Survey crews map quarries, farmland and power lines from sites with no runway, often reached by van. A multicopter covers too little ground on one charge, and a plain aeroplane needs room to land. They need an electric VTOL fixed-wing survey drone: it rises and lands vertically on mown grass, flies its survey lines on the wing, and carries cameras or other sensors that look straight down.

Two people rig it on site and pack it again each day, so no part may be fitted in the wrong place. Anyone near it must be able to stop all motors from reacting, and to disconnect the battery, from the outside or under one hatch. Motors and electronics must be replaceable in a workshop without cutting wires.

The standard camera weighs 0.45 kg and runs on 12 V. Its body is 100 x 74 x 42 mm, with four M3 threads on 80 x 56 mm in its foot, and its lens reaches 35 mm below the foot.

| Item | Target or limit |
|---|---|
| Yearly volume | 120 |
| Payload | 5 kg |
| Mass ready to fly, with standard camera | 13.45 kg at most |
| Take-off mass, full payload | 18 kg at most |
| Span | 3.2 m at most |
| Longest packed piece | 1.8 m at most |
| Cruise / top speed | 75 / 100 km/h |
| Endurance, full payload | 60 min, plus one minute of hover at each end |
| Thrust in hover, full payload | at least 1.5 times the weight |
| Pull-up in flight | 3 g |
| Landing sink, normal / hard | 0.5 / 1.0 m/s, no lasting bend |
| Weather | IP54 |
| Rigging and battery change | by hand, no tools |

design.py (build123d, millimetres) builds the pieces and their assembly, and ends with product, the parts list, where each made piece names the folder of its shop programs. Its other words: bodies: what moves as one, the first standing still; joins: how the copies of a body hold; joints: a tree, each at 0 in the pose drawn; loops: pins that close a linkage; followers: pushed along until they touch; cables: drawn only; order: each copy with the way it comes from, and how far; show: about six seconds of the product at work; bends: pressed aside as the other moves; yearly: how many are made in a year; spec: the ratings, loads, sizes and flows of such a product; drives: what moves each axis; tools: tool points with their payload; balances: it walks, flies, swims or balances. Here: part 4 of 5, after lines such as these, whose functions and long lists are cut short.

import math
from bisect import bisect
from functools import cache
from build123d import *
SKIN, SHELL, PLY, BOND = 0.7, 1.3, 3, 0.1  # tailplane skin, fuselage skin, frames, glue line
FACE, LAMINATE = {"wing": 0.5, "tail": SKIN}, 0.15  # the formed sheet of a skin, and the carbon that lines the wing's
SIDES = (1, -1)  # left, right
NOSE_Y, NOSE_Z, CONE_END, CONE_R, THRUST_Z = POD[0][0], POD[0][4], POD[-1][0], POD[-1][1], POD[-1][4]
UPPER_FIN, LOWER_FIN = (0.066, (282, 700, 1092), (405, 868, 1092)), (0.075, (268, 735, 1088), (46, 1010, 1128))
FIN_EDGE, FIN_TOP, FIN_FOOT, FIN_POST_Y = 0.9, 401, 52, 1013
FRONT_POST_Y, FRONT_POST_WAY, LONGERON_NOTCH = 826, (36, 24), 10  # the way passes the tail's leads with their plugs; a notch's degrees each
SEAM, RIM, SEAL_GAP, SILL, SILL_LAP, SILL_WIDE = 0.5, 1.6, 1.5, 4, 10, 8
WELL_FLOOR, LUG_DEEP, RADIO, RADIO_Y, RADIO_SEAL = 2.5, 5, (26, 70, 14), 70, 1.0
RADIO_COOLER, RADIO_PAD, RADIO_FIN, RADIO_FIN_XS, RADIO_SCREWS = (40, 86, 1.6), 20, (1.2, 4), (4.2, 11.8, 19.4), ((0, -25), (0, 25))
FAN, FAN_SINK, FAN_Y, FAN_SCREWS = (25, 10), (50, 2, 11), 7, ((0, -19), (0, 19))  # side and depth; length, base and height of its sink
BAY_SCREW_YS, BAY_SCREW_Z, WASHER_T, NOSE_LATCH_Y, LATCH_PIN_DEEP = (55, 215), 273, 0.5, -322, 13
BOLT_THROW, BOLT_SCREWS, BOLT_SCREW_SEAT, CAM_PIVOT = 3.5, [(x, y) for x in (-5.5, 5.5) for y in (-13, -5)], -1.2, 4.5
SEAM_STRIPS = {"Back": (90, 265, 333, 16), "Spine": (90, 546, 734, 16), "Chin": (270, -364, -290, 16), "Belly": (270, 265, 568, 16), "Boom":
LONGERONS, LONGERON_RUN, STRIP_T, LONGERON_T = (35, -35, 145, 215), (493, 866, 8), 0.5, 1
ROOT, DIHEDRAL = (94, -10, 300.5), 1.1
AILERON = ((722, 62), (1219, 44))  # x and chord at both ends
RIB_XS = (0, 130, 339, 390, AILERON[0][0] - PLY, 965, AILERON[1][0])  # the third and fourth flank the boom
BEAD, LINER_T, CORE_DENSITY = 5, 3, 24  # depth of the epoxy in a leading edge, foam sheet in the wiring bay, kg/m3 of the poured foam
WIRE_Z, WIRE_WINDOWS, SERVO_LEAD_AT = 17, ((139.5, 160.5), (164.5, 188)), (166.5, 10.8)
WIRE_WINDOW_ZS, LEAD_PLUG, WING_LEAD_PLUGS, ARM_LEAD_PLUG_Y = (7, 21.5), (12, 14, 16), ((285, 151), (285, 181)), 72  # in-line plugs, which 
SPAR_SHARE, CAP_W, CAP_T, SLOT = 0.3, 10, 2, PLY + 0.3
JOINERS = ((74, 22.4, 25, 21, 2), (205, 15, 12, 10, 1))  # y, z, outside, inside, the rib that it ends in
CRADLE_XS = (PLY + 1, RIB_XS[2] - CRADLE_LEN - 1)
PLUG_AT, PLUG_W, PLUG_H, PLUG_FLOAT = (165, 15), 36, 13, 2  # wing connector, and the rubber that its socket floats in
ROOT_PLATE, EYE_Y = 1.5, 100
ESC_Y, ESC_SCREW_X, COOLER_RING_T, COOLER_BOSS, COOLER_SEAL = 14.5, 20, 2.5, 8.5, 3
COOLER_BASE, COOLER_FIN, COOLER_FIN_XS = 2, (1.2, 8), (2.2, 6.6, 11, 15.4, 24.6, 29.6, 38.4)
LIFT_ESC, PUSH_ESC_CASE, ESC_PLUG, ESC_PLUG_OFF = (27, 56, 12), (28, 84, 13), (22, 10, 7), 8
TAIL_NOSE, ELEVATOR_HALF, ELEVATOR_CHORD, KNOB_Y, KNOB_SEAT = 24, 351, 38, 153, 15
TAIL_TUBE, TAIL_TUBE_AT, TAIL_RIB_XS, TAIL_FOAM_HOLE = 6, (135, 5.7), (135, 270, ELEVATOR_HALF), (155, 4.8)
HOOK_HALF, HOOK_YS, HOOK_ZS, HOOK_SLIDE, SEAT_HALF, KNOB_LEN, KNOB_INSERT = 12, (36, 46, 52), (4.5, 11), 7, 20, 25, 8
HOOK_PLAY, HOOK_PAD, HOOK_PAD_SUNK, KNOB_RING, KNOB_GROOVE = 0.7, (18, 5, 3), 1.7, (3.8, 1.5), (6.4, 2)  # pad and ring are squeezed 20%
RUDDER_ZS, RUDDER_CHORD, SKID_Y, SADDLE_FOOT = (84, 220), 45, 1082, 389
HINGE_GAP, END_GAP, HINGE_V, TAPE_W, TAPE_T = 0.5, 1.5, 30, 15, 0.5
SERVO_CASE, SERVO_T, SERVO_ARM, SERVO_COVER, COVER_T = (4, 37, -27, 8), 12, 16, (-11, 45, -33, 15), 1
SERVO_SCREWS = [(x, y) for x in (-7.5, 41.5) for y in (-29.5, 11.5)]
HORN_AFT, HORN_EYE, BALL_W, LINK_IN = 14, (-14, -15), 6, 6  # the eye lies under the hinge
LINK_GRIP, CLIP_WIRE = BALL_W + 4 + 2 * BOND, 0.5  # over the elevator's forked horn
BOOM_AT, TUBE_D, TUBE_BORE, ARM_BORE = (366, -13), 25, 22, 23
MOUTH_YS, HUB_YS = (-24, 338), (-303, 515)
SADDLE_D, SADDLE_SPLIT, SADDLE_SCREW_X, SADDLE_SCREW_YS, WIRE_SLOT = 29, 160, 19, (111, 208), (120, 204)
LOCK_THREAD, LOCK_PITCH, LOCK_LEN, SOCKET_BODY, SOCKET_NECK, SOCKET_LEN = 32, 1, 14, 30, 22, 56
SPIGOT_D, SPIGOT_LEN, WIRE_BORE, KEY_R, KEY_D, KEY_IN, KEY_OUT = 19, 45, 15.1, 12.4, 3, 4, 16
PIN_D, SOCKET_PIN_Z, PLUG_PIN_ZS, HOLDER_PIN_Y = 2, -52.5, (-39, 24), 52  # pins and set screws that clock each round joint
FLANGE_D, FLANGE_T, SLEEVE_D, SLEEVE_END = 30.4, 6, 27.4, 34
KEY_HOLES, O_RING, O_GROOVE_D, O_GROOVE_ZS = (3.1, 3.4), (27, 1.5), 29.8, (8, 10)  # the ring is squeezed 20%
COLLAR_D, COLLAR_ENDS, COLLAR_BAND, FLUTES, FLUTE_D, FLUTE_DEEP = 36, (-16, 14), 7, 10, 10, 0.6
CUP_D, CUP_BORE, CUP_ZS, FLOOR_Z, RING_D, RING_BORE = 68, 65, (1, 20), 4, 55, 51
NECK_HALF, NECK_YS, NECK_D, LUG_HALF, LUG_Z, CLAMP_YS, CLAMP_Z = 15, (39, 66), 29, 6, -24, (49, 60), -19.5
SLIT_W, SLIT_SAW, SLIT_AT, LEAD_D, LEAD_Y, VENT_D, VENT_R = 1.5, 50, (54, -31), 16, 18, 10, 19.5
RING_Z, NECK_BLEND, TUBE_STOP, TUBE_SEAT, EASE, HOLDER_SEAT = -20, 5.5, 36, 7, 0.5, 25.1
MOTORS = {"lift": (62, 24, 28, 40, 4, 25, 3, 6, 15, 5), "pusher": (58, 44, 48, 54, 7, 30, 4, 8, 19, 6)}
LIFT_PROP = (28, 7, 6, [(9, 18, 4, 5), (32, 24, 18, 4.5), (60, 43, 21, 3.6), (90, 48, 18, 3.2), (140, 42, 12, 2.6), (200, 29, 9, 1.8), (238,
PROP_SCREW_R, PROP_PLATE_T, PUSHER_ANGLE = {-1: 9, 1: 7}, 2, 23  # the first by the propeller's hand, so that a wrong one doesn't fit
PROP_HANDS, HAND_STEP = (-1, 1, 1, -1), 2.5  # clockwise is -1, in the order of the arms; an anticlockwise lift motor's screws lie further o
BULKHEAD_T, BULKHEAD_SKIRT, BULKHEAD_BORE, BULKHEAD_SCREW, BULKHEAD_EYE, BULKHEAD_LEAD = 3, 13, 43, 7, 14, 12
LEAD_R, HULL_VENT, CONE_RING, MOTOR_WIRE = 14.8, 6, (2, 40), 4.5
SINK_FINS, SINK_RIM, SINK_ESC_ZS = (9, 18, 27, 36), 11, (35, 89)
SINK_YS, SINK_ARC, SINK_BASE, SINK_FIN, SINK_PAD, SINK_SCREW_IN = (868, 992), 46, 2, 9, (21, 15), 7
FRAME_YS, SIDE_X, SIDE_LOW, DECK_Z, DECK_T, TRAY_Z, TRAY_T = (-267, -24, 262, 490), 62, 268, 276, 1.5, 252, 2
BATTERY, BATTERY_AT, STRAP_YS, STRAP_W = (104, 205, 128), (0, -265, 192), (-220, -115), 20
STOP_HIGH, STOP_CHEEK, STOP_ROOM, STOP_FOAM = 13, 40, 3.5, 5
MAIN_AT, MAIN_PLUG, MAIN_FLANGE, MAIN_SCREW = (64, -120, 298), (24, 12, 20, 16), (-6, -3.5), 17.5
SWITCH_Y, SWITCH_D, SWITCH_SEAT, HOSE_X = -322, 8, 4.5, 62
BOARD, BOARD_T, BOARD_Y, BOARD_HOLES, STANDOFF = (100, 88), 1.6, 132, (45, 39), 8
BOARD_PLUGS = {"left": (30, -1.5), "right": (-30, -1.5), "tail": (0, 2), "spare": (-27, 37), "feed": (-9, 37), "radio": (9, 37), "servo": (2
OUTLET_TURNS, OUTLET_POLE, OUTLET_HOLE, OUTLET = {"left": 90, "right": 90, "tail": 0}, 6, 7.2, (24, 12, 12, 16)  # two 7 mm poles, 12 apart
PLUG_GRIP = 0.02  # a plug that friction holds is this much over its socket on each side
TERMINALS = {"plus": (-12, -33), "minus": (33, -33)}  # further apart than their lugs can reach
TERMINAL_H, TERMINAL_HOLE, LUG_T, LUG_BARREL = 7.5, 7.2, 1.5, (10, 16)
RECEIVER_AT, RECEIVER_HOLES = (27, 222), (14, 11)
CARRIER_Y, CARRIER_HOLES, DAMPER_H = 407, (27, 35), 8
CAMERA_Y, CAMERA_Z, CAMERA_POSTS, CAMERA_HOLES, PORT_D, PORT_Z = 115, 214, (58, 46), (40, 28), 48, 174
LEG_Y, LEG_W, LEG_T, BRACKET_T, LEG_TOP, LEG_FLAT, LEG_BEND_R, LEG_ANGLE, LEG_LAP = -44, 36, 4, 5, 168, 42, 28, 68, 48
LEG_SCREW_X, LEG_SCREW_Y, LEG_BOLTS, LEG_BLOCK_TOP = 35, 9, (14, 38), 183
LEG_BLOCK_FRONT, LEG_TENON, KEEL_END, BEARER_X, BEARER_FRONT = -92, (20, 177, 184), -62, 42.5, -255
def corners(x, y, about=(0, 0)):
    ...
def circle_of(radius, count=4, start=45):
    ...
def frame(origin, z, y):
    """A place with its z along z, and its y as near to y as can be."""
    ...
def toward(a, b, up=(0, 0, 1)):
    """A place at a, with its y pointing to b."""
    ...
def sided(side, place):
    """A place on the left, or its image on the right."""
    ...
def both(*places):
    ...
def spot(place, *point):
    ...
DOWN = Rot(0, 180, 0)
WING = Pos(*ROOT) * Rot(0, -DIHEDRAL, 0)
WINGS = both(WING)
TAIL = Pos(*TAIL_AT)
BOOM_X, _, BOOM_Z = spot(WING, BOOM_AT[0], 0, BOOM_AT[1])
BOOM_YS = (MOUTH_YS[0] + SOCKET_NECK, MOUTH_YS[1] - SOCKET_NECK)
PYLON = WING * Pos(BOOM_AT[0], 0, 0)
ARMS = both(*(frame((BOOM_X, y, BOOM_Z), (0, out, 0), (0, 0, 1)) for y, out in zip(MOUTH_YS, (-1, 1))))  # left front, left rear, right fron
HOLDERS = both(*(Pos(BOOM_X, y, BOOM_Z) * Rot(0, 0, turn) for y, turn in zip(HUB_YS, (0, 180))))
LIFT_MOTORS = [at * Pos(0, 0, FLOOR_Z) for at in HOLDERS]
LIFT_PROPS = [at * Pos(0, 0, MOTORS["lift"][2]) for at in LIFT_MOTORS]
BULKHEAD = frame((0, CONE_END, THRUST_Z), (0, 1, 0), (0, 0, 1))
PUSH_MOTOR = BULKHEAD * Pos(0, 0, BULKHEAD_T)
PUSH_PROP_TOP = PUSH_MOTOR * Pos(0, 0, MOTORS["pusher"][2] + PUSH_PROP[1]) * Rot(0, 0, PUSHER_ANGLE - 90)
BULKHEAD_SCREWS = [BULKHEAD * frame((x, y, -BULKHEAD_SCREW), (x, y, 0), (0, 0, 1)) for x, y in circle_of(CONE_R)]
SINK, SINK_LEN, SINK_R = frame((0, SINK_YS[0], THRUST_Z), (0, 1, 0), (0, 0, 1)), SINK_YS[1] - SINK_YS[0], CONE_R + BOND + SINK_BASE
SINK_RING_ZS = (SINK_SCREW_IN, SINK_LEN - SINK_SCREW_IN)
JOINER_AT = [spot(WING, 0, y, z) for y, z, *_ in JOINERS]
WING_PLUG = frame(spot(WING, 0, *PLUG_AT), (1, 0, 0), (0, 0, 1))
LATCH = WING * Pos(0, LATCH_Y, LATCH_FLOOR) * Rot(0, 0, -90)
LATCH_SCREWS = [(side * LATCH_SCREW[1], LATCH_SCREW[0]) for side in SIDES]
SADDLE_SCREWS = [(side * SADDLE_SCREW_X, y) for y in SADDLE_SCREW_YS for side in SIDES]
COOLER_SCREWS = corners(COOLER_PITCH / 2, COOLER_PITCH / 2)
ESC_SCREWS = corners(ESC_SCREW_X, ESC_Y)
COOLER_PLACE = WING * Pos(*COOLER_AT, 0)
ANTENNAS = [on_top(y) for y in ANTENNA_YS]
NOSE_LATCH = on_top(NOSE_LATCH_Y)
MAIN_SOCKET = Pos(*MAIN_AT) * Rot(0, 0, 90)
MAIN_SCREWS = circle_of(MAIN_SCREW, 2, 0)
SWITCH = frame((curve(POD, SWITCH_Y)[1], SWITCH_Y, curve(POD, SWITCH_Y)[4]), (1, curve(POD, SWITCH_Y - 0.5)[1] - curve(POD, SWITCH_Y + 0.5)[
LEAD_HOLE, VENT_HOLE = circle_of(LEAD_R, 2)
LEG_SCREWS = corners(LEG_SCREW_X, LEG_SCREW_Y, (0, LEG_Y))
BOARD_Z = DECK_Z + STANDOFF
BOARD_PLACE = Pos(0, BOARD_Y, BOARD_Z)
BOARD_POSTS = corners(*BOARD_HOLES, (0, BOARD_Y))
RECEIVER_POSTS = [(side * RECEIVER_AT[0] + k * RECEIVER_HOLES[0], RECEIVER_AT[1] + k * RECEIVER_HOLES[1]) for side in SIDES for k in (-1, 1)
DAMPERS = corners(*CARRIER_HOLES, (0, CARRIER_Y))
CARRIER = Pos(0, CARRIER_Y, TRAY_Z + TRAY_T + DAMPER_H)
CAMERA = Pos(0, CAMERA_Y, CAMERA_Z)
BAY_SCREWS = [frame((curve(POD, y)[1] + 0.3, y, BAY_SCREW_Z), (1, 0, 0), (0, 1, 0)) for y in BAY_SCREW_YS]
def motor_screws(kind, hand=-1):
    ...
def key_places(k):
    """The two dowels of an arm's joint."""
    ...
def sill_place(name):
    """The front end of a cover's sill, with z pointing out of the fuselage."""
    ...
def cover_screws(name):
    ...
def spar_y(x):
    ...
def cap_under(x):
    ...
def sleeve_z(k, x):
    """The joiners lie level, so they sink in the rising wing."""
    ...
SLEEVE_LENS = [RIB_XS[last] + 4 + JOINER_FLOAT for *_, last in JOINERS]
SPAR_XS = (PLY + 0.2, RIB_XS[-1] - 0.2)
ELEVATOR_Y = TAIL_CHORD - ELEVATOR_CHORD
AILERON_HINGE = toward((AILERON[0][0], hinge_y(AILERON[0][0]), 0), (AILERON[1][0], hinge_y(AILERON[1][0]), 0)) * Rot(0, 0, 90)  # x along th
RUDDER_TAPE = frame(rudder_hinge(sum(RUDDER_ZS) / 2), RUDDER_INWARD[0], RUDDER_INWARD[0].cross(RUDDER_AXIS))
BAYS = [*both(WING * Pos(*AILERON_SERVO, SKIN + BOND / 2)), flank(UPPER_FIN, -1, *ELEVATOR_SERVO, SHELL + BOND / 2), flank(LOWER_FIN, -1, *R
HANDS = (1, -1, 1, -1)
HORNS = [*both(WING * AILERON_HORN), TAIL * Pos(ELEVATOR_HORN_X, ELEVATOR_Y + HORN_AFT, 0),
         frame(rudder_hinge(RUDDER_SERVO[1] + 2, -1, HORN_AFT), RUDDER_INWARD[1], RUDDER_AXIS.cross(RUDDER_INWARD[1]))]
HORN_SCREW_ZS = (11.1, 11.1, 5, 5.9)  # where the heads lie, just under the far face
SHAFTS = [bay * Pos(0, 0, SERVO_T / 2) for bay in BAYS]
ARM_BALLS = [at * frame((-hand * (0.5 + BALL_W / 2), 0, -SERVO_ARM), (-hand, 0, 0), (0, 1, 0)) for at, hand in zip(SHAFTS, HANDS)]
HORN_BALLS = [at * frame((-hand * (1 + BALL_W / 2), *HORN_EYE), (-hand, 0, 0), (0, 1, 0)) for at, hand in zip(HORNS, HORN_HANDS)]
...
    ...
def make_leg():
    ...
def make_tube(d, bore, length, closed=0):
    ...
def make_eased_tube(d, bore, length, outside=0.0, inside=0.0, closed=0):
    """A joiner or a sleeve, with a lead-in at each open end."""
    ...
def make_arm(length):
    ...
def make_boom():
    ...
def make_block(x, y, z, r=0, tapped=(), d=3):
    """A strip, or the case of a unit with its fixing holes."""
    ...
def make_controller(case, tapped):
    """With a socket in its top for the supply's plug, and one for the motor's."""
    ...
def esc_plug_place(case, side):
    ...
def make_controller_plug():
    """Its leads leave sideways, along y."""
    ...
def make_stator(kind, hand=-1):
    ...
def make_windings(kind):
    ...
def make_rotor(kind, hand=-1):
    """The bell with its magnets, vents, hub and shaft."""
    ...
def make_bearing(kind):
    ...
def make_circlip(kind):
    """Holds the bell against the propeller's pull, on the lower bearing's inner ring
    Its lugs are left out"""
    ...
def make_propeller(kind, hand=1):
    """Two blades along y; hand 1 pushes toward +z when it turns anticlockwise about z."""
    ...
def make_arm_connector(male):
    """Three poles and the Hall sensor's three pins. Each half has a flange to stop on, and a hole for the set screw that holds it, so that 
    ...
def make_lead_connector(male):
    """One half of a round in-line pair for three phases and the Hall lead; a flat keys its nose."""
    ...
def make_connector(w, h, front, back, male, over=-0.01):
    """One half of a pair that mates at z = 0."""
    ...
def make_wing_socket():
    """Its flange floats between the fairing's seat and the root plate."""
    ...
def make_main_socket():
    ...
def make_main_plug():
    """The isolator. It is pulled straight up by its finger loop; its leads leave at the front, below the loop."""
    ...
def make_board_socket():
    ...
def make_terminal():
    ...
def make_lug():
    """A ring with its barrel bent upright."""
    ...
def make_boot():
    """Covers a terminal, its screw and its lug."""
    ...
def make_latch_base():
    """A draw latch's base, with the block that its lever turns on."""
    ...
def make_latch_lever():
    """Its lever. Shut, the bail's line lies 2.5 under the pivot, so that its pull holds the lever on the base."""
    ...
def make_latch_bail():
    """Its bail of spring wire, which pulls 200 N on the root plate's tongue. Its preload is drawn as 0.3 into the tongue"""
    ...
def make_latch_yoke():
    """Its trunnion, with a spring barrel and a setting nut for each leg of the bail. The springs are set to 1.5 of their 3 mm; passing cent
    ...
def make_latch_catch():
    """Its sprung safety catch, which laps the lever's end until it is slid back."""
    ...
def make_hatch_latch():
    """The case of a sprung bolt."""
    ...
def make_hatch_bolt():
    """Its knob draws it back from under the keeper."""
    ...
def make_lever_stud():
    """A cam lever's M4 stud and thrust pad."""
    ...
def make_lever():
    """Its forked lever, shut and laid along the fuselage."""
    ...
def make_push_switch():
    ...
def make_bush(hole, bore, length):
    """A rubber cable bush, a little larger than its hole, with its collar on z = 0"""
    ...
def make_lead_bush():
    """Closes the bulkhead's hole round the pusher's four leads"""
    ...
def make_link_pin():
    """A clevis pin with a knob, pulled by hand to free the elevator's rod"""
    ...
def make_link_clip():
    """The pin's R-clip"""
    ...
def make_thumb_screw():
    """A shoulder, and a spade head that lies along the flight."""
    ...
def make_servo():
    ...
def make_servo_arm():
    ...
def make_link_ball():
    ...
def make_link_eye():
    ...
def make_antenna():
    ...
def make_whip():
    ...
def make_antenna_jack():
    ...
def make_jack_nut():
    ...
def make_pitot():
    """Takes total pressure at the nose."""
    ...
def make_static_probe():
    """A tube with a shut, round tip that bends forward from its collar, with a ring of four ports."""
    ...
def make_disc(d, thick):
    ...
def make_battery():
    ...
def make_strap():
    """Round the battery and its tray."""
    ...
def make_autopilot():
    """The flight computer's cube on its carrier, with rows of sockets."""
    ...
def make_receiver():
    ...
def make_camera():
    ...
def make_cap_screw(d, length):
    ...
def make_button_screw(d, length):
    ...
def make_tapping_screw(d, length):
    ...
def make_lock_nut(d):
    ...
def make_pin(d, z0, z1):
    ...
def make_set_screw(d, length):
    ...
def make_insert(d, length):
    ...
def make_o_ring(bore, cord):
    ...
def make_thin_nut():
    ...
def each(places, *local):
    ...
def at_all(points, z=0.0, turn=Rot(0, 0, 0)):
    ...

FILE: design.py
def across(x, y, z):
    """A place with its z toward the left wing."""
    return frame((x, y, z), (1, 0, 0), (0, 0, 1))


def cap_place(height):
    return toward(*((x, spar_y(x), height(x)) for x in SPAR_XS)) * Pos(0, CAP_LEN / 2 + 0.2)


CAP_LEN = round(SPAR_XS[1] - SPAR_XS[0] - 1)
SLEEVE_HALF = ROOT[0] - 1
JOINER_HALVES = [ROOT[0] + RIB_XS[last] + 2 for *_, last in JOINERS]
ARM_LENS = [abs(hub - mouth) - TUBE_SEAT - TUBE_STOP for hub, mouth in zip(HUB_YS, MOUTH_YS)]
PYLONS, COOLERS, LATCHES = both(PYLON), both(COOLER_PLACE), both(LATCH)
WING_PLUGS = [WING_PLUG, sided(-1, WING_PLUG) * Rot(0, 0, 180)]  # the right pair has its key below, so that both have their heavy contacts in front
AILERON_LEN = AILERON[1][0] - AILERON[0][0]
AILERON_TAPES = both(WING * AILERON_HINGE * Pos(AILERON_LEN / 2, 0, -TAPE_T))
ELEVATOR_TAPE = TAIL * Pos(0, ELEVATOR_Y, -TAPE_T)
SERVOS = [at * frame((0, 0, 0), (-hand, 0, 0), (0, 1, 0)) for at, hand in zip(SHAFTS, HANDS)]
SERVO_ARMS = [at * frame((0, 0, 0), (-hand, 0, 0), (0, 0, -1)) for at, hand in zip(SHAFTS, HANDS)]
SERVO_COVERS = [bay * frame((0, 0, -COVER_T / 2), (hand, 0, 0), (0, 1, 0)) for bay, hand in zip(BAYS, HANDS)]
RODS = [at * frame((0, LINK_IN + (length - round(length)) / 2, 0), (0, -1, 0), (0, 0, 1)) for at, length in zip(ARM_LINKS, ROD_LENS)]
COVER_NAMES = ("centre", "rear", "radio")
BOARD_SOCKETS = [BOARD_PLACE * Pos(*BOARD_PLUGS[name], BOARD_T + OUTLET[3]) * Rot(0, 0, turn) for name, turn in OUTLET_TURNS.items()]
TERMINAL_FEET = [BOARD_PLACE * Pos(*at, BOARD_T) for at in TERMINALS.values()]
LUGS = [at * Pos(0, 0, TERMINAL_H) for at in TERMINAL_FEET]
TERMINAL_TOPS = [at * Pos(0, 0, LUG_T) for at in LUGS]
RADIO_PLACE = sill_place("radio") * Pos(0, RADIO_Y, WELL_FLOOR)
RADIO_FOOT = RADIO_PLACE * Pos(0, 0, SEAM - WELL_FLOOR) * DOWN
RADIO_FAN = RADIO_FOOT * Pos(0, FAN_Y, RADIO[2])
CRADLES = [both(frame(spot(WING, x, JOINERS[0][0], sleeve_z(0, x)), (1, 0, 0), (0, 1, 0))) for x in CRADLE_XS]
TRAY_TOP = TRAY_Z + TRAY_T
TRAY_UNITS = {"Airspeed sensor": (-26, 350), "Servo regulator": (25, 300), "Spare regulator": (-25, 296), "Payload regulator": (0, 310)}
SINK_SCREWS = [SINK * across(SINK_R, 0, z) for z in (*SINK_RING_ZS, *SINK_ESC_ZS)]
PUSH_ESC = SINK * frame((SINK_PAD[0], 0, SINK_LEN / 2), (-1, 0, 0), (0, 0, 1))
PUSH_ESC_HOLES = tuple((0, z - SINK_LEN / 2) for z in SINK_ESC_ZS)
LIFT_ESC_HOLES = ((0, -ESC_SCREW_X), (0, ESC_SCREW_X))
LIFT_ESCS = both(*(COOLER_PLACE * Pos(0, y) * Rot(0, 0, -90) for y in (-ESC_Y, ESC_Y)))  # y runs outboard
ESC_PLUGS = [at * esc_plug_place(case, side) for at, case in (*((at, LIFT_ESC) for at in LIFT_ESCS), (PUSH_ESC, PUSH_ESC_CASE)) for side in SIDES]
LINERS = both(WING * frame((0, 0, SKIN + BOND + LINER_T / 2), (1, 0, 0), (0, 1, 0)))
BAY_LEVERS = both(*(at * Pos(0, 0, WASHER_T) * Rot(0, 0, turn) for at, turn in zip(BAY_SCREWS, (0, 180))))  # the rear ones lie aft, where the hull is narrower
JACKS = [*ANTENNAS, WHIP]
LINK_PIN = HORN_BALLS[2] * Pos(0, 0, LINK_GRIP - 2 - BALL_W / 2)
CLOCK_PINS = [at * sided(-hand, across(d / 2 - 3 - BOND, y, z)) for arm, holder, hand in zip(ARMS, HOLDERS, PROP_HANDS)
              for at, d, y, z in ((arm, SLEEVE_D, 0, PLUG_PIN_ZS[1]), (holder, NECK_D, HOLDER_PIN_Y, 0))]
LEAD_PLUGS = [*both(*(WING * across(x, y, WIRE_Z) for x, y in WING_LEAD_PLUGS)), *each(HOLDERS, frame((0, ARM_LEAD_PLUG_Y, 0), (0, -1, 0), (0, 0, 1)))]  # z points to the motor
BRACKET_WASHER = (2, 1.7)  # free and squeezed: the bracket can bow under its screws
PITOT = frame((0, NOSE_Y, NOSE_Z), (0, -1, 0), (0, 0, 1))
LEGS = both(LEG)
WING_GLUE, TAIL_GLUE = Pos(0, 0, BOND / 2), Pos(0, 0, BOND)  # under the upper skins


def bearing_places(kind):
    return Pos(0, 0, 1), Pos(0, 0, MOTORS[kind][1] - 3 - MOTORS[kind][-1])


def cover_places(z, turn=Rot(0, 0, 0)):
    return [sill_place(name) * at for name in COVER_NAMES for at in at_all(cover_screws(name), z, turn)]


if __name__ == "__main__":
    assembly = Compound(children=[
        Pos() * make_left_half(),  # Left half-1
        Pos() * make_right_half(),  # Right half-1
        Pos() * make_strip(*SEAM_STRIPS["Back"]),  # Back strip-1
        Pos() * make_strip(*SEAM_STRIPS["Spine"]),  # Spine strip-1
        Pos() * make_strip(*SEAM_STRIPS["Chin"]),  # Chin strip-1
        Pos() * make_strip(*SEAM_STRIPS["Belly"]),  # Belly strip-1
        Pos() * make_strip(*SEAM_STRIPS["Boom"]),  # Boom strip-1
        Pos() * make_strip(LONGERONS[0], *LONGERON_RUN, LONGERON_T),  # Upper left longeron-1
        Pos() * make_strip(LONGERONS[1], *LONGERON_RUN, LONGERON_T),  # Lower left longeron-1
        Pos() * make_strip(LONGERONS[2], *LONGERON_RUN, LONGERON_T),  # Upper right longeron-1
        Pos() * make_strip(LONGERONS[3], *LONGERON_RUN, LONGERON_T),  # Lower right longeron-1
        Pos() * make_fin_bead(UPPER_FIN),  # Upper fin bead-1
        Pos() * make_fin_bead(LOWER_FIN),  # Lower fin bead-1
        Pos(0, FRAME_YS[0]) * make_frame(0),  # Nose frame-1
        Pos(0, FRAME_YS[1]) * make_frame(1),  # Front frame-1
        Pos(0, FRAME_YS[2]) * make_frame(2),  # Wing frame-1
        Pos(0, FRAME_YS[3]) * make_frame(3),  # Rear frame-1
        *[at * make_side_plate() for at in both(Pos(SIDE_X, 0))],  # Side plate
        Pos(0, 0, DECK_Z) * make_deck(),  # Deck-1
        *[at * make_tube(4.2, 3, STANDOFF) for at in at_all(BOARD_POSTS + RECEIVER_POSTS, DECK_Z)],  # Standoff
        Pos(0, 0, BATTERY_AT[2]) * make_battery_tray(),  # Battery tray-1
        Pos(0, 0, BATTERY_AT[2]) * make_battery_stop(),  # Battery stop-1
        Pos(0, 0, BATTERY_AT[2]) * make_battery_pad(),  # Battery pad-1
        Pos() * make_keel(),  # Keel-1
        *[at * make_gear_bearer() for at in both(Pos(BEARER_X, 0))],  # Gear bearer
        Pos(0, 0, TRAY_Z) * make_avionics_tray(),  # Avionics tray-1
        Pos(0, FIN_POST_Y) * make_fin_post(),  # Fin post-1
        Pos(0, FRONT_POST_Y) * make_front_fin_post(),  # Front fin post-1
        Pos() * make_rudder_post(),  # Rudder post-1
        Pos() * make_pitot_block(),  # Pitot block-1
        PITOT * make_pitot(),  # Pitot tube-1
        Pos() * make_probe_block(),  # Probe block-1
        Pos() * make_static_probe(),  # Static probe-1
        across(-SLEEVE_HALF, *tuple(JOINER_AT[0])[1:]) * make_eased_tube(JOINERS[0][2] + 2, JOINERS[0][2] + BOND, 2 * SLEEVE_HALF, inside=EASE),  # Main centre sleeve-1
        across(-SLEEVE_HALF, *tuple(JOINER_AT[1])[1:]) * make_eased_tube(JOINERS[1][2] + 2, JOINERS[1][2] + BOND, 2 * SLEEVE_HALF, inside=EASE),  # Rear centre sleeve-1
        across(-JOINER_HALVES[0], *tuple(JOINER_AT[0])[1:]) * make_eased_tube(*JOINERS[0][2:4], 2 * JOINER_HALVES[0], outside=EASE),  # Main joiner-1
        across(-JOINER_HALVES[1], *tuple(JOINER_AT[1])[1:]) * make_eased_tube(*JOINERS[1][2:4], 2 * JOINER_HALVES[1], outside=EASE),  # Rear joiner-1
        WINGS[0] * make_left_fairing(),  # Left fairing-1
        WINGS[1] * make_right_fairing(),  # Right fairing-1
        *[at * make_root_plate() for at in both(WING * Pos(-(ROOT_PLATE + BOND) / 2, 0))],  # Root plate
        *[at * make_wing_socket() for at in WING_PLUGS],  # Wing socket
        *[at * make_socket_bed() for at in both(WING * Pos(0.9 - ROOT_PLATE, *PLUG_AT))],  # Socket bed

        Pos() * make_nose_hatch(),  # Nose hatch-1
        Pos() * make_nose_sill(),  # Nose sill-1
        Pos() * make_seal("nose"),  # Nose seal-1
        NOSE_LATCH * make_hatch_latch(),  # Hatch latch-1
        NOSE_LATCH * make_hatch_bolt(),  # Hatch bolt-1
        *[NOSE_LATCH * at * make_button_screw(2.5, 10) for at in at_all(BOLT_SCREWS, BOLT_SCREW_SEAT)],  # Hatch screw
        Pos() * make_cover("centre"),  # Centre cover-1
        Pos() * make_sill("centre"),  # Centre sill-1
        Pos() * make_seal("centre"),  # Centre seal-1
        Pos() * make_cover("rear"),  # Rear cover-1
        Pos() * make_sill("rear"),  # Rear sill-1
        Pos() * make_seal("rear"),  # Rear seal-1
        Pos() * make_radio_plate(),  # Radio plate-1
        Pos() * make_radio_sill(),  # Radio sill-1
        Pos() * make_radio_seal(),  # Radio seal-1
        *[at * make_insert(3, 4) for at in cover_places(SEAM)],  # Sill insert
        *[at * make_tube(6, 3, 0.6) for at in cover_places(WELL_FLOOR)],  # Cover washer
        *[at * make_button_screw(3, 6) for at in cover_places(WELL_FLOOR + WASHER_T)],  # Cover screw
        Pos() * make_belly_pan(),  # Belly pan-1
        Pos() * make_bay_sill(),  # Bay sill-1
        Pos() * make_seal("bay"),  # Bay seal-1
        *[at * Pos(0, 0, -LUG_DEEP) * make_insert(4, 6) for at in both(*BAY_SCREWS)],  # Lug insert
        *[at * Pos(0, 0, WASHER_T - 1) * make_tube(10, 4, 1) for at in both(*BAY_SCREWS)],  # Sealing washer
        *[at * make_lever_stud() for at in BAY_LEVERS],  # Lever stud
        *[at * make_lever() for at in BAY_LEVERS],  # Bay lever
        Pos(0, CAMERA_Y, PORT_Z) * make_disc(PORT_D + 4, 2),  # Camera window-1
        *[CAMERA * at * make_insert(3, 4) for at in at_all(corners(*CAMERA_POSTS))],  # Post insert
        CAMERA * make_camera_plate(),  # Camera plate-1
        CAMERA * Pos(0, 0, TRAY_T) * make_camera(),  # Camera-1
        *[CAMERA * at * make_button_screw(3, 6) for at in at_all(corners(*CAMERA_HOLES), 0, DOWN) + at_all(corners(*CAMERA_POSTS), TRAY_T)],  # Camera screw

        Pos(*BATTERY_AT) * make_battery(),  # Battery-1
        *[Pos(0, y, BATTERY_AT[2]) * make_strap() for y in STRAP_YS],  # Battery strap
        Pos() * make_main_shelf(),  # Main shelf-1
        *[MAIN_SOCKET * at * make_insert(3, 4) for at in at_all(MAIN_SCREWS, MAIN_FLANGE[0])],  # Shelf insert
        MAIN_SOCKET * make_main_socket(),  # Main socket-1
        *[MAIN_SOCKET * at * make_button_screw(3, 6) for at in at_all(MAIN_SCREWS, MAIN_FLANGE[1])],  # Shelf screw
        MAIN_SOCKET * make_main_plug(),  # Main plug-1
        Pos() * make_switch_pad(),  # Switch pad-1
        SWITCH * make_push_switch(),  # Arming switch-1
        SWITCH * Pos(0, 0, -SWITCH_SEAT - 4) * make_thin_nut(),  # Switch nut-1
        BOARD_PLACE * make_power_board(),  # Power board-1
        *[at * make_board_socket() for at in BOARD_SOCKETS],  # Board socket
        *[at * make_connector(*OUTLET, True, PLUG_GRIP) for at in BOARD_SOCKETS],  # Board plug
        *[at * make_terminal() for at in TERMINAL_FEET],  # Terminal
        *[at * make_lug() for at in LUGS],  # Cable lug
        *[at * make_tube(10, 5.3, WASHER_T) for at in TERMINAL_TOPS],  # Terminal washer
        *[at * Pos(0, 0, WASHER_T) * make_button_screw(5, 8) for at in TERMINAL_TOPS],  # Terminal screw
        *[at * make_boot() for at in LUGS],  # Terminal boot
        *[Pos(side * RECEIVER_AT[0], RECEIVER_AT[1], BOARD_Z) * make_receiver() for side in SIDES],  # Satellite receiver
        *[at * make_button_screw(3, 6) for at in at_all(BOARD_POSTS + RECEIVER_POSTS, BOARD_Z + BOARD_T)],  # Board screw
        *[at * make_tube(8, 3, DAMPER_H) for at in at_all(DAMPERS, TRAY_TOP)],  # Damper
        CARRIER * make_autopilot(),  # Autopilot-1
        *[at * make_button_screw(3, 5) for at in at_all(DAMPERS, TRAY_Z, DOWN) + at_all(DAMPERS, TRAY_TOP + DAMPER_H + BOARD_T)],  # Damper screw
        Pos(*TRAY_UNITS["Airspeed sensor"], TRAY_TOP) * make_block(20, 18, 12, 2),  # Airspeed sensor-1
        Pos(*TRAY_UNITS["Servo regulator"], TRAY_TOP) * make_block(26, 52, 14, 2),  # Servo regulator-1
        Pos(*TRAY_UNITS["Spare regulator"], TRAY_TOP) * make_block(20, 40, 10, 2),  # Spare regulator-1
        Pos(*TRAY_UNITS["Payload regulator"], TRAY_TOP) * make_block(18, 40, 10, 2),  # Payload regulator-1
        RADIO_FOOT * make_radio(),  # Radio-1
        RADIO_FAN * make_radio_fan(),  # Radio fan-1
        *[RADIO_FAN * at * make_button_screw(3, 6) for at in at_all(FAN_SCREWS, FAN_SINK[1])],  # Fan screw
        RADIO_PLACE * Rot(90, 0, 0) * make_radio_cooler(),  # Radio cooler-1
        *[RADIO_PLACE * at * make_button_screw(3, 8) for at in at_all(RADIO_SCREWS, RADIO_COOLER[2])],  # Radio screw
        Pos() * make_antenna_pad(0),  # Front antenna pad-1
        Pos() * make_antenna_pad(1),  # Rear antenna pad-1
        *[at * make_antenna_jack() for at in JACKS],  # Antenna jack
        *[at * make_jack_nut() for at in JACKS],  # Jack nut
        *[at * make_antenna() for at in ANTENNAS],  # Antenna
        WHIP * make_whip(),  # Link antenna-1

        Pos() * make_leg_block(),  # Leg block-1
        *[at * make_insert(4, 6) for at in at_all(LEG_SCREWS, LEG_BLOCK_TOP)],  # Leg insert
        Pos() * make_leg_pad(),  # Leg pad-1
        Pos() * make_leg_bracket(),  # Leg bracket-1
        *[at * make_tube(10, 4, BRACKET_WASHER[0]) for at in at_all(LEG_SCREWS, LEG_TOP - BRACKET_T - BRACKET_WASHER[1])],  # Bracket washer
        *[at * make_button_screw(4, 20) for at in at_all(LEG_SCREWS, LEG_TOP - BRACKET_T - BRACKET_WASHER[1], DOWN)],  # Bracket screw
        *[at * make_leg() for at in LEGS],  # Leg

        *[at * make_button_screw(4, 16) for at in each(LEGS, *at_all(LEG_BOLT_PLACES, LEG_T))],  # Leg screw
        *[at * make_lock_nut(4) for at in each(LEGS, *at_all(LEG_BOLT_PLACES, -BRACKET_T, DOWN))],  # Leg nut
        Pos() * make_fin_shoe(),  # Fin shoe-1
        Pos() * make_skid(),  # Tail skid-1

        WINGS[0] * WING_GLUE * make_wing_top(),  # Left wing top-1
        WINGS[1] * WING_GLUE * make_right_wing_top(),  # Right wing top-1
        WINGS[0] * make_wing_bottom(),  # Left wing bottom-1
        WINGS[1] * make_right_wing_bottom(),  # Right wing bottom-1
        WINGS[0] * make_laminate(1),  # Left top laminate-1
        WINGS[1] * make_right_laminate(1),  # Right top laminate-1
        WINGS[0] * make_laminate(-1),  # Left bottom laminate-1
        WINGS[1] * make_right_laminate(-1),  # Right bottom laminate-1
        WINGS[0] * make_nose_bead("wing"),  # Left nose bead-1
        WINGS[1] * make_right_nose_bead(),  # Right nose bead-1
        WINGS[0] * make_left_core(),  # Left core-1
        WINGS[1] * make_right_core(),  # Right core-1
        WINGS[0] * make_roof_liner(0),  # Left inner roof liner-1
        WINGS[0] * make_roof_liner(1),  # Left outer roof liner-1
        WINGS[1] * make_right_roof_liner(0),  # Right inner roof liner-1
        WINGS[1] * make_right_roof_liner(1),  # Right outer roof liner-1
        *[at * make_floor_liner(0) for at in LINERS],  # Inner floor liner
        *[at * make_floor_liner(1) for at in LINERS],  # Outer floor liner
        *[at * make_rib(0) for at in both(WING * Pos(RIB_XS[0] + PLY / 2, 0))],  # Root rib
        *[at * make_rib(1) for at in both(WING * Pos(RIB_XS[1] + PLY / 2, 0))],  # Sleeve rib
        *[at * make_rib(2) for at in both(WING * Pos(RIB_XS[2] + PLY / 2, 0))],  # Boom rib
        *[at * make_rib(3) for at in both(WING * Pos(RIB_XS[3] + PLY / 2, 0))],  # Middle rib
        *[at * make_rib(4) for at in both(WING * Pos(RIB_XS[4] + PLY / 2, 0))],  # Aileron rib
        *[at * make_rib(5) for at in both(WING * Pos(RIB_XS[5] + PLY / 2, 0))],  # Servo rib
        *[at * make_rib(6) for at in both(WING * Pos(RIB_XS[6] + PLY / 2, 0))],  # Tip rib
        *[at * make_web(0) for at in both(WING * web_place(0))],  # Main web
        *[at * make_web(1) for at in both(WING * web_place(1))],  # Rear web
        *[at * make_block(CAP_W, CAP_LEN, CAP_T) for at in both(WING * cap_place(lambda x: SKIN + BOND), WING * cap_place(cap_under))],  # Spar cap
        *[at * make_eased_tube(JOINERS[0][2] + 2, JOINERS[0][2] + BOND, SLEEVE_LENS[0], inside=EASE, closed=2) for at in both(across(*JOINER_AT[0]) * Pos(0, 0, 0.5))],  # Main sleeve
        *[at * make_rear_sleeve() for at in both(across(*JOINER_AT[1]) * Pos(0, 0, 0.5))],  # Rear sleeve
        *[at * make_cradle(0) for at in CRADLES[0]],  # Inner cradle
        *[at * make_cradle(1) for at in CRADLES[1]],  # Outer cradle
        *[at * make_connector(PLUG_W, PLUG_H, 16, 22, True) for at in WING_PLUGS],  # Wing plug
        WINGS[0] * make_left_latch_tray(),  # Left latch tray-1
        WINGS[1] * make_right_latch_tray(),  # Right latch tray-1
        *[at * make_latch_base() for at in LATCHES],  # Root latch
        *[at * make_latch_lever() for at in LATCHES],  # Latch lever
        *[at * make_latch_bail() for at in LATCHES],  # Latch bail
        *[at * make_latch_yoke() for at in LATCHES],  # Latch yoke
        *[at * make_latch_catch() for at in LATCHES],  # Latch catch
        *[at * make_tapping_screw(2.2, 6.5) for at in each(LATCHES, *at_all(LATCH_SCREWS, 1))],  # Latch screw
        *[at * Pos(0, 0, SKIN + BOND) * make_cooler_ring() for at in COOLERS],  # Cooler ring
        *[at * make_cooling_plate() for at in each(COOLERS, frame((0, 0, 0), (0, -1, 0), (0, 0, 1)))],  # Cooling plate
        *[at * make_cooler_seal() for at in COOLERS],  # Cooler seal
        *[at * make_controller(LIFT_ESC, LIFT_ESC_HOLES) for at in LIFT_ESCS],  # Lift controller
        *[at * make_controller_plug() for at in ESC_PLUGS],  # Controller plug
        *[at * make_button_screw(3, 6) for at in each(COOLERS, *at_all(ESC_SCREWS, -COOLER_BASE, DOWN))],  # Controller screw
        *[at * make_tapping_screw(2.2, 9.5) for at in each(COOLERS, *at_all(COOLER_SCREWS, -COOLER_BASE, DOWN))],  # Cooler screw

        PYLONS[0] * make_left_hardpoint(),  # Left hardpoint-1
        PYLONS[1] * make_right_hardpoint(),  # Right hardpoint-1
        *[at * make_insert(3, 4) for at in each(PYLONS, *at_all(SADDLE_SCREWS, SKIN + BOND, DOWN))],  # Hardpoint insert
        *[at * make_front_saddle() for at in PYLONS],  # Front saddle
        *[at * make_rear_saddle() for at in PYLONS],  # Rear saddle
        *[at * make_button_screw(3, 8) for at in each(PYLONS, *at_all(SADDLE_SCREWS, -3, DOWN))],  # Saddle screw
        *[at * make_boom() for at in both(frame((BOOM_X, BOOM_YS[0], BOOM_Z), (0, 1, 0), (0, 0, 1)))],  # Boom
        ARMS[0] * make_socket(0),  # Left front arm socket-1
        ARMS[1] * make_socket(1),  # Left rear arm socket-1
        ARMS[2] * make_socket(2),  # Right front arm socket-1
        ARMS[3] * make_socket(3),  # Right rear arm socket-1
        *[at * make_set_screw(PIN_D, 8) for at in each(ARMS, frame((0, -SADDLE_D / 2, SOCKET_PIN_Z), (0, -1, 0), (0, 0, 1)))],  # Socket screw
        *[at * make_set_screw(PIN_D, 3) for at in each(ARMS, across(SPIGOT_D / 2 - BOND, 0, PLUG_PIN_ZS[0]))],  # Contact screw
        *[at * make_lead_connector(False) for at in LEAD_PLUGS],  # Lead socket
        *[at * make_lead_connector(True) for at in LEAD_PLUGS],  # Lead plug
        *[at * make_arm_connector(False) for at in ARMS],  # Phase socket
        *[at * make_arm_connector(True) for at in ARMS],  # Phase plug
        *[at * make_arm_plug() for at in ARMS],  # Arm plug
        *[arm * at * make_pin(KEY_D, 0, KEY_IN + KEY_OUT) for k, arm in enumerate(ARMS) for at in at_all(key_places(k), -KEY_OUT)],  # Arm dowel
        *[at * make_pin(PIN_D, 0, 3) for at in CLOCK_PINS],  # Clocking pin
        *[at * make_collar() for at in ARMS],  # Collar
        *[at * Pos(0, 0, sum(O_GROOVE_ZS) / 2) * make_o_ring(*O_RING) for at in ARMS],  # Collar ring
        *[at * Pos(0, 0, TUBE_SEAT) * Rot(0, 0, turn) * make_arm(ARM_LENS[0]) for at, turn in zip(ARMS[0::2], (0, 180))],  # Front arm
        *[at * Pos(0, 0, TUBE_SEAT) * Rot(0, 0, turn) * make_arm(ARM_LENS[1]) for at, turn in zip(ARMS[1::2], (180, 0))],  # Rear arm
        *[HOLDERS[k] * make_holder(-1) for k in (0, 3)],  # Clockwise holder
        *[HOLDERS[k] * make_holder(1) for k in (1, 2)],  # Anticlockwise holder
        *[at * make_cap_screw(3, 12) for at in each(HOLDERS, *(across(LUG_HALF, y, CLAMP_Z) for y in CLAMP_YS))],  # Clamp screw
        *[at * frame((0, TUBE_STOP, 0), (0, 1, 0), (0, 0, 1)) * make_bush(LEAD_D, 13, 3.5) for at in HOLDERS],  # Arm bush
        *[LIFT_MOTORS[k] * make_stator("lift", -1) for k in (0, 3)],  # Clockwise stator
        *[LIFT_MOTORS[k] * make_stator("lift", 1) for k in (1, 2)],  # Anticlockwise stator
        *[at * make_windings("lift") for at in LIFT_MOTORS],  # Lift windings
        *[at * make_bearing("lift") for at in each(LIFT_MOTORS, *bearing_places("lift"))],  # Lift bearing
        *[LIFT_MOTORS[k] * make_rotor("lift", -1) for k in (0, 3)],  # Clockwise rotor
        *[LIFT_MOTORS[k] * make_rotor("lift", 1) for k in (1, 2)],  # Anticlockwise rotor
        *[at * make_circlip("lift") for at in LIFT_MOTORS],  # Lift circlip
        *[holder * at * make_cap_screw(3, 6) for holder, hand in zip(HOLDERS, PROP_HANDS) for at in at_all(motor_screws("lift", hand), CUP_ZS[0], DOWN)],  # Motor screw
        *[LIFT_PROPS[k] * make_propeller("lift", -1) for k in (0, 3)],  # Clockwise propeller
        *[LIFT_PROPS[k] * make_propeller("lift", 1) for k in (1, 2)],  # Anticlockwise propeller
        *[at * Pos(0, 0, LIFT_PROP[1]) * make_prop_plate() for at in LIFT_PROPS],  # Propeller plate
        *[prop * at * make_button_screw(3, 14) for prop, hand in zip(LIFT_PROPS, PROP_HANDS) for at in at_all(circle_of(PROP_SCREW_R[hand], 2, 90), LIFT_PROP[1] + PROP_PLATE_T)],  # Propeller screw

        *[at * make_sink_ring() for at in each([SINK], *(Pos(0, 0, z) for z in SINK_RING_ZS))],  # Sink ring
        *[at * Pos(0, 0, SINK_PAD[0] - SINK_R) * make_insert(3, 4) for at in SINK_SCREWS[:2]],  # Ring insert
        SINK * make_heat_sink(),  # Heat sink-1
        SINK * make_sink_seal(),  # Sink seal-1
        PUSH_ESC * make_controller(PUSH_ESC_CASE, PUSH_ESC_HOLES),  # Pusher controller-1
        *[at * make_button_screw(3, 14) for at in SINK_SCREWS],  # Sink screw
        BULKHEAD * make_cone_ring(),  # Cone ring-1
        BULKHEAD * make_bulkhead(),  # Bulkhead-1
        *[at * make_button_screw(3, 8) for at in BULKHEAD_SCREWS],  # Bulkhead screw
        BULKHEAD * Pos(*LEAD_HOLE) * DOWN * make_lead_bush(),  # Bulkhead bush-1
        BULKHEAD * Pos(*VENT_HOLE) * DOWN * make_disc(HULL_VENT + 5, 0.3),  # Vent patch-1
        PUSH_MOTOR * make_stator("pusher"),  # Pusher stator-1
        PUSH_MOTOR * make_windings("pusher"),  # Pusher windings-1
        *[PUSH_MOTOR * at * make_bearing("pusher") for at in bearing_places("pusher")],  # Pusher bearing
        PUSH_MOTOR * make_rotor("pusher"),  # Pusher rotor-1
        PUSH_MOTOR * make_circlip("pusher"),  # Pusher circlip-1
        *[BULKHEAD * at * make_cap_screw(4, 8) for at in at_all(motor_screws("pusher"), 0, DOWN)],  # Pusher screw
        PUSH_PROP_TOP * DOWN * make_propeller("pusher", -1),  # Pusher propeller-1
        PUSH_PROP_TOP * make_tube(16, 8.4, 1.6),  # Pusher washer-1
        PUSH_PROP_TOP * Pos(0, 0, 1.6) * make_lock_nut(8),  # Pusher nut-1

        Pos() * make_tail_saddle(),  # Tail saddle-1
        TAIL * Pos(0, KNOB_Y) * make_insert(4, KNOB_INSERT),  # Tail insert-1
        TAIL * Pos(0, HOOK_YS[2] - HOOK_PAD[1] / 2, HOOK_ZS[0] + HOOK_PAD_SUNK - HOOK_PAD[2]) * make_block(*HOOK_PAD),  # Hook pad-1
        TAIL * TAIL_GLUE * make_tail_top(),  # Tail top-1
        TAIL * make_tail_bottom(),  # Tail bottom-1
        TAIL * make_nose_bead("tail"),  # Tail bead-1
        TAIL * make_tail_core(),  # Tail core-1
        TAIL * make_tail_block(),  # Tail block-1
        TAIL * across(-TAIL_RIB_XS[1] - 5, *TAIL_TUBE_AT) * make_tube(TAIL_TUBE, TAIL_TUBE - 2, 2 * TAIL_RIB_XS[1] + 10),  # Tail tube-1
        *[at * make_tail_rib(0) for at in both(TAIL * Pos(TAIL_RIB_XS[0] + PLY / 2, 0))],  # Inner tail rib
        *[at * make_tail_rib(1) for at in both(TAIL * Pos(TAIL_RIB_XS[1] + PLY / 2, 0))],  # Outer tail rib
        *[at * make_tail_rib(2) for at in both(TAIL * Pos(TAIL_RIB_XS[2] + PLY / 2, 0))],  # Tail tip rib
        TAIL * Pos(0, TAIL_SPAR_Y) * make_tail_spar(),  # Tail spar-1
        TAIL * Pos(0, KNOB_Y, KNOB_SEAT) * make_tube(9, 4.3, WASHER_T),  # Thumb washer-1
        TAIL * Pos(0, KNOB_Y, KNOB_SEAT - KNOB_GROOVE[1] / 2) * make_o_ring(*KNOB_RING),  # Thumb ring-1
        TAIL * Pos(0, KNOB_Y, KNOB_SEAT + WASHER_T) * make_thumb_screw(),  # Thumb screw-1

        WINGS[0] * make_left_aileron(),  # Left aileron-1
        WINGS[1] * make_right_aileron(),  # Right aileron-1
        TAIL * make_elevator(),  # Elevator-1
        Pos() * make_rudder(),  # Rudder-1
        *[at * make_block(AILERON_LEN - 10, TAPE_W, TAPE_T) for at in AILERON_TAPES],  # Aileron tape
        ELEVATOR_TAPE * make_block(2 * ELEVATOR_HALF - 10, TAPE_W, TAPE_T),  # Elevator tape-1
        RUDDER_TAPE * Pos(0, 0, -TAPE_T) * make_block(RUDDER_ZS[1] - RUDDER_ZS[0] - 10, TAPE_W, TAPE_T),  # Rudder tape-1
        *[HORNS[k] * make_horn() for k in (0, 1, 3)],  # Horn
        HORNS[2] * make_elevator_horn(),  # Elevator horn-1
        *[HORNS[k] * Pos(0, 0, HORN_SCREW_ZS[k] - 2) * make_cap_screw(2, 16) for k in (0, 1)],  # Long horn screw
        *[HORNS[k] * Pos(0, 0, HORN_SCREW_ZS[k] - 2) * make_cap_screw(2, 10) for k in (2, 3)],  # Short horn screw
        *[at * make_servo_frame() for at in BAYS[0::2]],  # Servo frame
        *[at * make_mirrored_servo_frame() for at in BAYS[1::2]],  # Mirrored servo frame
        *[at * make_servo() for at in SERVOS],  # Servo
        *[at * make_servo_arm() for at in SERVO_ARMS],  # Servo arm
        *[at * make_servo_cover() for at in SERVO_COVERS],  # Servo cover
        *[bay * Pos(hand * x, y, -COVER_T) * DOWN * make_tapping_screw(2.2, 6.5) for bay, hand in zip(BAYS, HANDS) for x, y in SERVO_SCREWS],  # Servo screw
        *[at * make_link_ball() for at in ARM_BALLS + HORN_BALLS],  # Link ball
        *[at * make_link_eye() for at in ARM_LINKS + HORN_LINKS],  # Link eye
        *[RODS[k] * make_pin(2, -round(ROD_LENS[k]), 0) for k in (0, 1)],  # Aileron rod
        RODS[2] * make_pin(2, -round(ROD_LENS[2]), 0),  # Elevator rod-1
        RODS[3] * make_pin(2, -round(ROD_LENS[3]), 0),  # Rudder rod-1
        *[at * Pos(0, 0, BALL_W / 2) * make_cap_screw(2, 10) for at in ARM_BALLS],  # Arm ball screw
        *[HORN_BALLS[k] * Pos(0, 0, BALL_W / 2) * make_cap_screw(2, 12) for k in (0, 1, 3)],  # Horn ball screw
        *[HORN_BALLS[k] * Pos(0, 0, -BALL_W / 2 - 2) * DOWN * make_lock_nut(2) for k in (0, 1, 3)],  # Horn nut
        LINK_PIN * make_link_pin(),  # Link pin-1
        LINK_PIN * Pos(0, 0, -LINK_GRIP - CLIP_WIRE) * make_link_clip(),  # Link clip-1
    ])


# ---------------------------------------------------------------- the product

def copies(name, *numbers):
    return [f"{name}-{n}" for n in numbers]


def share(name, count, k):
    """The k-th lot of count copies."""
    return copies(name, *range(k * count + 1, k * count + count + 1))


def xyz(v):
    return [round(c, 3) for c in v]


def made(name, material, finish):
    return {name: {"folder": name.lower().replace(" ", "_"), "material": material, "finish": finish}}


def bought(what, material, finish, grams, **more):
    return {"bought": what, "material": material, "finish": finish, "grams": grams, **more}


def standard(size, finish="blackened steel"):
    return {"bought": size, "finish": finish}


def carbon(what, d, bore, length):
    return bought(f"carbon {what} {d} x {bore} x {length}", "carbon fibre", "#222326 plastic", round(math.pi / 4 * (d * d - bore * bore) * length * 0.00155))


def thread(d, start, end, male=False, pitch=None):
    return {"male": male, "d": d, "pitch": pitch or {2: 0.4, 2.5: 0.45, 3: 0.5, 4: 0.7, 5: 0.8, 8: 1.25}[d], "from": xyz(start), "to": xyz(end)}


def tapped(places, d, z0, z1):
    return [thread(d, (x, y, z0), (x, y, z1)) for x, y in places]


WHITE, BLACK, ANODISED, ALLOY, NYLON = "#e9eaee paint", "#18191b paint", "#1b1c1e anodised", "aluminium 6061-T6", "#d9d9d6 plastic"
HANDED = ("Left", "Right")
TURNS = (("Clockwise", -1), ("Anticlockwise", 1))
RIBS = ("Root rib", "Sleeve rib", "Boom rib", "Middle rib", "Aileron rib", "Servo rib", "Tip rib")
TAIL_RIBS = ("Inner tail rib", "Outer tail rib", "Tail tip rib")
FRAMES = ("Nose frame", "Front frame", "Wing frame", "Rear frame")
SILLS = ("Nose sill", "Centre sill", "Rear sill", "Bay sill", "Radio sill")
HALVES = ("Left half-1", "Right half-1")
SOCKETS = [f"{hand} {end} arm socket" for hand in HANDED for end in ("front", "rear")]
STRIPS, LONGERON_NAMES = [f"{name} strip" for name in SEAM_STRIPS], [f"{level} {hand.lower()} longeron" for hand in HANDED for level in ("Upper", "Lower")]
LIFT_MOTOR, PUSH_MOTOR_NAME = "outrunner motor 5412, 220 rpm/V, 50 V 55 A, with Hall sensor, screw holes coded for its hand of propeller", "outrunner motor 5330, 160 rpm/V, 50 V 50 A, with Hall sensor"
DRAW_LATCH, HATCH_LATCH, CAM_LEVER = "low draw latch 60 mm, over centre, with safety catch and sprung bail 200 N, adjustable by 2 mm each way", "spring hatch latch, 3 mm bolt", "cam lever M4 x 10"
SERVO_UNIT, BALL_LINK = "wing servo 7.4 V, 1.8 N m, metal gears, 35 x 12 x 33, with lead socket", "ball link M2"

MADE = [
    ("ASA", WHITE, [*(f"{hand} {name}" for hand in HANDED for name in ("half", "wing top", "wing bottom")), "Tail top", "Tail bottom", "Servo cover"]),
    ("PA12", WHITE, ["Left fairing", "Right fairing", "Nose hatch", "Centre cover", "Rear cover", "Belly pan", "Front saddle", "Rear saddle", "Rudder", "Fin shoe", "Leg pad"]),
    ("PA12", NYLON, [*(f"{hand} {name}" for hand in HANDED for name in ("latch tray", "hardpoint")), *SILLS, "Rudder post", "Pitot block", "Leg block", "Sink ring", "Tail block", "Servo frame", "Mirrored servo frame",
                     "Cooler ring", "Inner cradle", "Outer cradle", "Front antenna pad", "Rear antenna pad", "Rear sleeve", "Cone ring", "Battery stop", "Switch pad", "Probe block", "Main shelf"]),
    ("PA12", BLACK, ["Radio plate", "Tail skid", "Tail saddle"]),
    ("plywood", "plywood", [*RIBS, *TAIL_RIBS, *FRAMES, "Main web", "Rear web", "Tail spar", "Side plate", "Keel", "Gear bearer", "Fin post", "Front fin post"]),
    ("spruce", WHITE, ["Left aileron", "Right aileron", "Elevator"]),
    ("phenolic laminate", "#2a2a28 plastic", ["Battery tray", "Avionics tray", "Camera plate"]),
    (ALLOY, ANODISED, ["Root plate", *SOCKETS, "Arm plug", "Collar", "Clockwise holder", "Anticlockwise holder", "Propeller plate", "Bulkhead", "Horn", "Elevator horn"]),
    ("aluminium 5052-H32", "aluminium", ["Deck"]),
    ("aluminium 7075-T6", ANODISED, ["Leg bracket", "Leg"]),
    ("aluminium 6063-T6", ANODISED, ["Heat sink", "Cooling plate", "Radio cooler"]),
    ("FR4", "green plastic", ["Power board"])]
pieces = {key: value for material, finish, names in MADE for name in names for key, value in made(name, material, finish).items()}
for name in SOCKETS:
    pieces[name]["threads"] = [thread(LOCK_THREAD, (0, 0, 0), (0, 0, 1 - LOCK_LEN), True, LOCK_PITCH), thread(PIN_D, (0, -TUBE_BORE / 2, SOCKET_PIN_Z), (0, -WIRE_BORE / 2, SOCKET_PIN_Z))]
pieces["Collar"]["threads"] = [thread(LOCK_THREAD, (0, 0, COLLAR_ENDS[0]), (0, 0, 0), False, LOCK_PITCH)]
pieces["Arm plug"]["threads"] = [thread(PIN_D, (SPIGOT_D / 2, 0, PLUG_PIN_ZS[0]), (WIRE_BORE / 2, 0, PLUG_PIN_ZS[0]))]
pieces.update({
    "Main centre sleeve": carbon("tube", 27, 25.1, 2 * SLEEVE_HALF), "Rear centre sleeve": carbon("tube", 14, 12.1, 2 * SLEEVE_HALF),
    "Main sleeve": carbon("tube with end plug", 27, 25.1, SLEEVE_LENS[0]),
    "Main joiner": carbon("tube", *JOINERS[0][2:4], 2 * JOINER_HALVES[0]), "Rear joiner": carbon("tube", *JOINERS[1][2:4], 2 * JOINER_HALVES[1]),
    "Boom": carbon("tube, slotted and drilled,", TUBE_D, TUBE_BORE, BOOM_YS[1] - BOOM_YS[0]), "Tail tube": carbon("tube", TAIL_TUBE, TAIL_TUBE - 2, 2 * TAIL_RIB_XS[1] + 10),
    "Front arm": carbon("tube, drilled,", TUBE_D, ARM_BORE, ARM_LENS[0]), "Rear arm": carbon("tube, drilled,", TUBE_D, ARM_BORE, ARM_LENS[1]),
    "Spar cap": bought(f"pultruded carbon strip {CAP_W} x {CAP_T} x {CAP_LEN}", "carbon fibre", "#222326 plastic", 38),
    **{name: bought(f"pultruded carbon strip {LONGERON_RUN[2]} x {LONGERON_T}", "carbon fibre", "#222326 plastic", 4.6, flexible=True) for name in LONGERON_NAMES},
    **{name: bought(f"epoxy glass strip {width} x {STRIP_T}", "glass fibre", "#cfd3b8 plastic", round((y1 - y0) * width * STRIP_T * 0.0018, 1), flexible=True)
       for name, (_, y0, y1, width) in zip(STRIPS, SEAM_STRIPS.values())},
    **{f"{hand} {name} laminate": bought(f"carbon laminate sheet {LAMINATE} thick, woven, cut at 45 degrees", "carbon fibre", "#222326 plastic", grams, flexible=True)
       for hand in HANDED for name, grams in (("top", 68), ("bottom", 65))},
    **{f"{name} bead": bought("epoxy resin with microballoons", "resin", "#e6dfc8 plastic", grams) for name, grams in (("Left nose", 20), ("Right nose", 20), ("Tail", 14), ("Upper fin", 5.5), ("Lower fin", 11.5))},
    **{f"{name} core": bought(f"two-part polyurethane resin that rises and sets rigid, {CORE_DENSITY} kg/m3", "resin", "#e8dca8 plastic", grams) for name, grams in (("Left", 113), ("Right", 113), ("Tail", 22))},
    **{f"{name} liner": bought(f"glass-faced foam sheet {LINER_T} thick", "foam", "#d8d4c0 plastic", grams) for name, grams in (
        ("Inner floor", 4.5), ("Outer floor", 5), *((f"{hand} {bay} roof", grams) for hand in HANDED for bay, grams in (("inner", 4), ("outer", 7))))},
    **{f"{name} seal": bought("closed-cell foam tape 3 thick", "foam", "#77787c plastic", 2) for name in ("Nose", "Centre", "Rear", "Bay")},
    **{f"{name} tape": bought(f"glass hinge tape {TAPE_W} wide", "fabric", "#e4e5e9 plastic", grams, flexible=True) for name, grams in (("Aileron", 3), ("Elevator", 4), ("Rudder", 1))},
    **{f"{name} seal": bought("closed-cell foam 1.5 thick, die-cut", "foam", "#2a2b2d plastic", 0.5) for name in ("Radio", "Sink")},
    "Cooler seal": bought("closed-cell foam 1.2 thick, die-cut", "foam", "#2a2b2d plastic", 0.2), "Socket bed": bought("EPDM panel gasket 2 thick", "rubber", "black rubber", 0.5),
    "Vent patch": bought("self-adhesive membrane vent on polyester, IP67", "PET", "white plastic", 0.1), "Terminal boot": bought("silicone terminal boot M5", "silicone", "#c0281e rubber", 1.5),
    "Bracket washer": bought("EPDM washer 4 x 10 x 2", "rubber", "black rubber", 0.2),
    "Sealing washer": bought("EPDM washer 4 x 10 x 1", "rubber", "black rubber", 0.1), "Cover washer": bought("EPDM washer 3 x 6 x 0.6", "rubber", "#c9cacd plastic", 0.03),
    "Collar ring": standard("ORING {}x{}".format(*O_RING), "black rubber"), "Thumb ring": standard("ORING {}x{}".format(*KNOB_RING), "black rubber"),
    "Hook pad": bought(f"EPDM strip {HOOK_PAD[1]} x {HOOK_PAD[2]}, 40 Shore A", "rubber", "black rubber", 0.3),
    "Battery pad": bought(f"closed-cell foam strip {STOP_FOAM} thick, self-adhesive", "foam", "#2a2b2d plastic", 1.5),
    "Arm bush": bought(f"EPDM cable bush for a hole of {LEAD_D}", "rubber", "black rubber", 0.5), "Bulkhead bush": bought(f"EPDM cable bush for a hole of {BULKHEAD_LEAD}", "rubber", "black rubber", 0.2),
    "Battery": bought("lithium-ion pack 12S 44.4 V 32 Ah, with protection board, thermistor and lifting loop", "lithium cells", "#27405f plastic", 5700),
    "Battery strap": bought(f"hook-and-loop strap {STRAP_W} wide", "fabric", "black fabric", 9, flexible=True),
    "Main socket": bought("anti-spark socket 150 A, 250 A peak, keyed, with flange", "PA6", "black plastic", 13), "Main plug": bought("anti-spark plug 150 A, 250 A peak, keyed, side entry, with finger loop", "PA6", "#c0281e plastic", 16),
    "Wing socket": bought("combination socket with floating flange, 4 x 60 A and 7 signals", "PA6", "black plastic", 18), "Wing plug": bought("combination plug, 4 x 60 A and 7 signals", "PA6", "black plastic", 16),
    "Board socket": bought("keyed board socket, two 7 mm poles, 150 A", "PA6", "#e0b020 plastic", 10), "Board plug": bought("keyed plug, two 7 mm poles, 150 A, side entry", "PA6", "#e0b020 plastic", 10),
    "Terminal": bought("solder terminal M5, 250 A", "brass", "brass", 4, threads=[thread(5, (0, 0, TERMINAL_H), (0, 0, -BOARD_T))]),
    "Controller plug": bought("keyed plug, up to 3 x 60 A and 3 signals, side entry", "PA6", "#e0b020 plastic", 4), "Cable lug": bought("angled cable lug 10 mm2, M5", "copper", "copper", 4),
    "Phase socket": bought("round socket, 3 x 60 A and 3 signals", "PA6", "#e0b020 plastic", 5), "Phase plug": bought("round plug, 3 x 60 A and 3 signals", "PA6", "#e0b020 plastic", 6),
    **{f"Lead {half}": bought(f"round in-line {half} {LEAD_PLUG[0]} across, 3 x 60 A and 3 signals", "PA6", "#e0b020 plastic", 3.5) for half in ("socket", "plug")},
    "Arming switch": bought("sealed lit push button 5 V, M8 x 1", "brass", "black plastic", 5, threads=[thread(SWITCH_D, (0, 0, -10), (0, 0, 0), True, 1)]),
    "Autopilot": bought("autopilot on carrier board 5 V 2.5 A, two supply inputs", "aluminium", "#e07020 plastic", 75),
    "Damper": bought("rubber bobbin 8 x 8, M3 both ends", "rubber", "black rubber", 1, threads=[thread(3, (0, 0, 0), (0, 0, 4)), thread(3, (0, 0, DAMPER_H), (0, 0, 4))]),
    "Satellite receiver": bought("RTK receiver board 5 V", "FR4", "#1d4f8f plastic", 7),
    "Airspeed sensor": bought("differential pressure sensor 5 V", "ABS", "black plastic", 5),
    "Servo regulator": bought("regulator 60 V in, 7.4 V 25 A out", "aluminium", "#c0281e plastic", 38),
    "Spare regulator": bought("regulator 60 V in, 5.3 V 5 A out", "aluminium", "#1d4f8f plastic", 15),
    "Payload regulator": bought("regulator 60 V in, 12 V 4 A out", "aluminium", "#2f6f4f plastic", 15),
    "Radio": bought("data and video radio 12 V 8 W", "aluminium", "aluminium", 48, threads=[*tapped(RADIO_SCREWS, 3, 0, 6), *tapped(FAN_TAPS, 3, RADIO[2], RADIO[2] - 5)]),
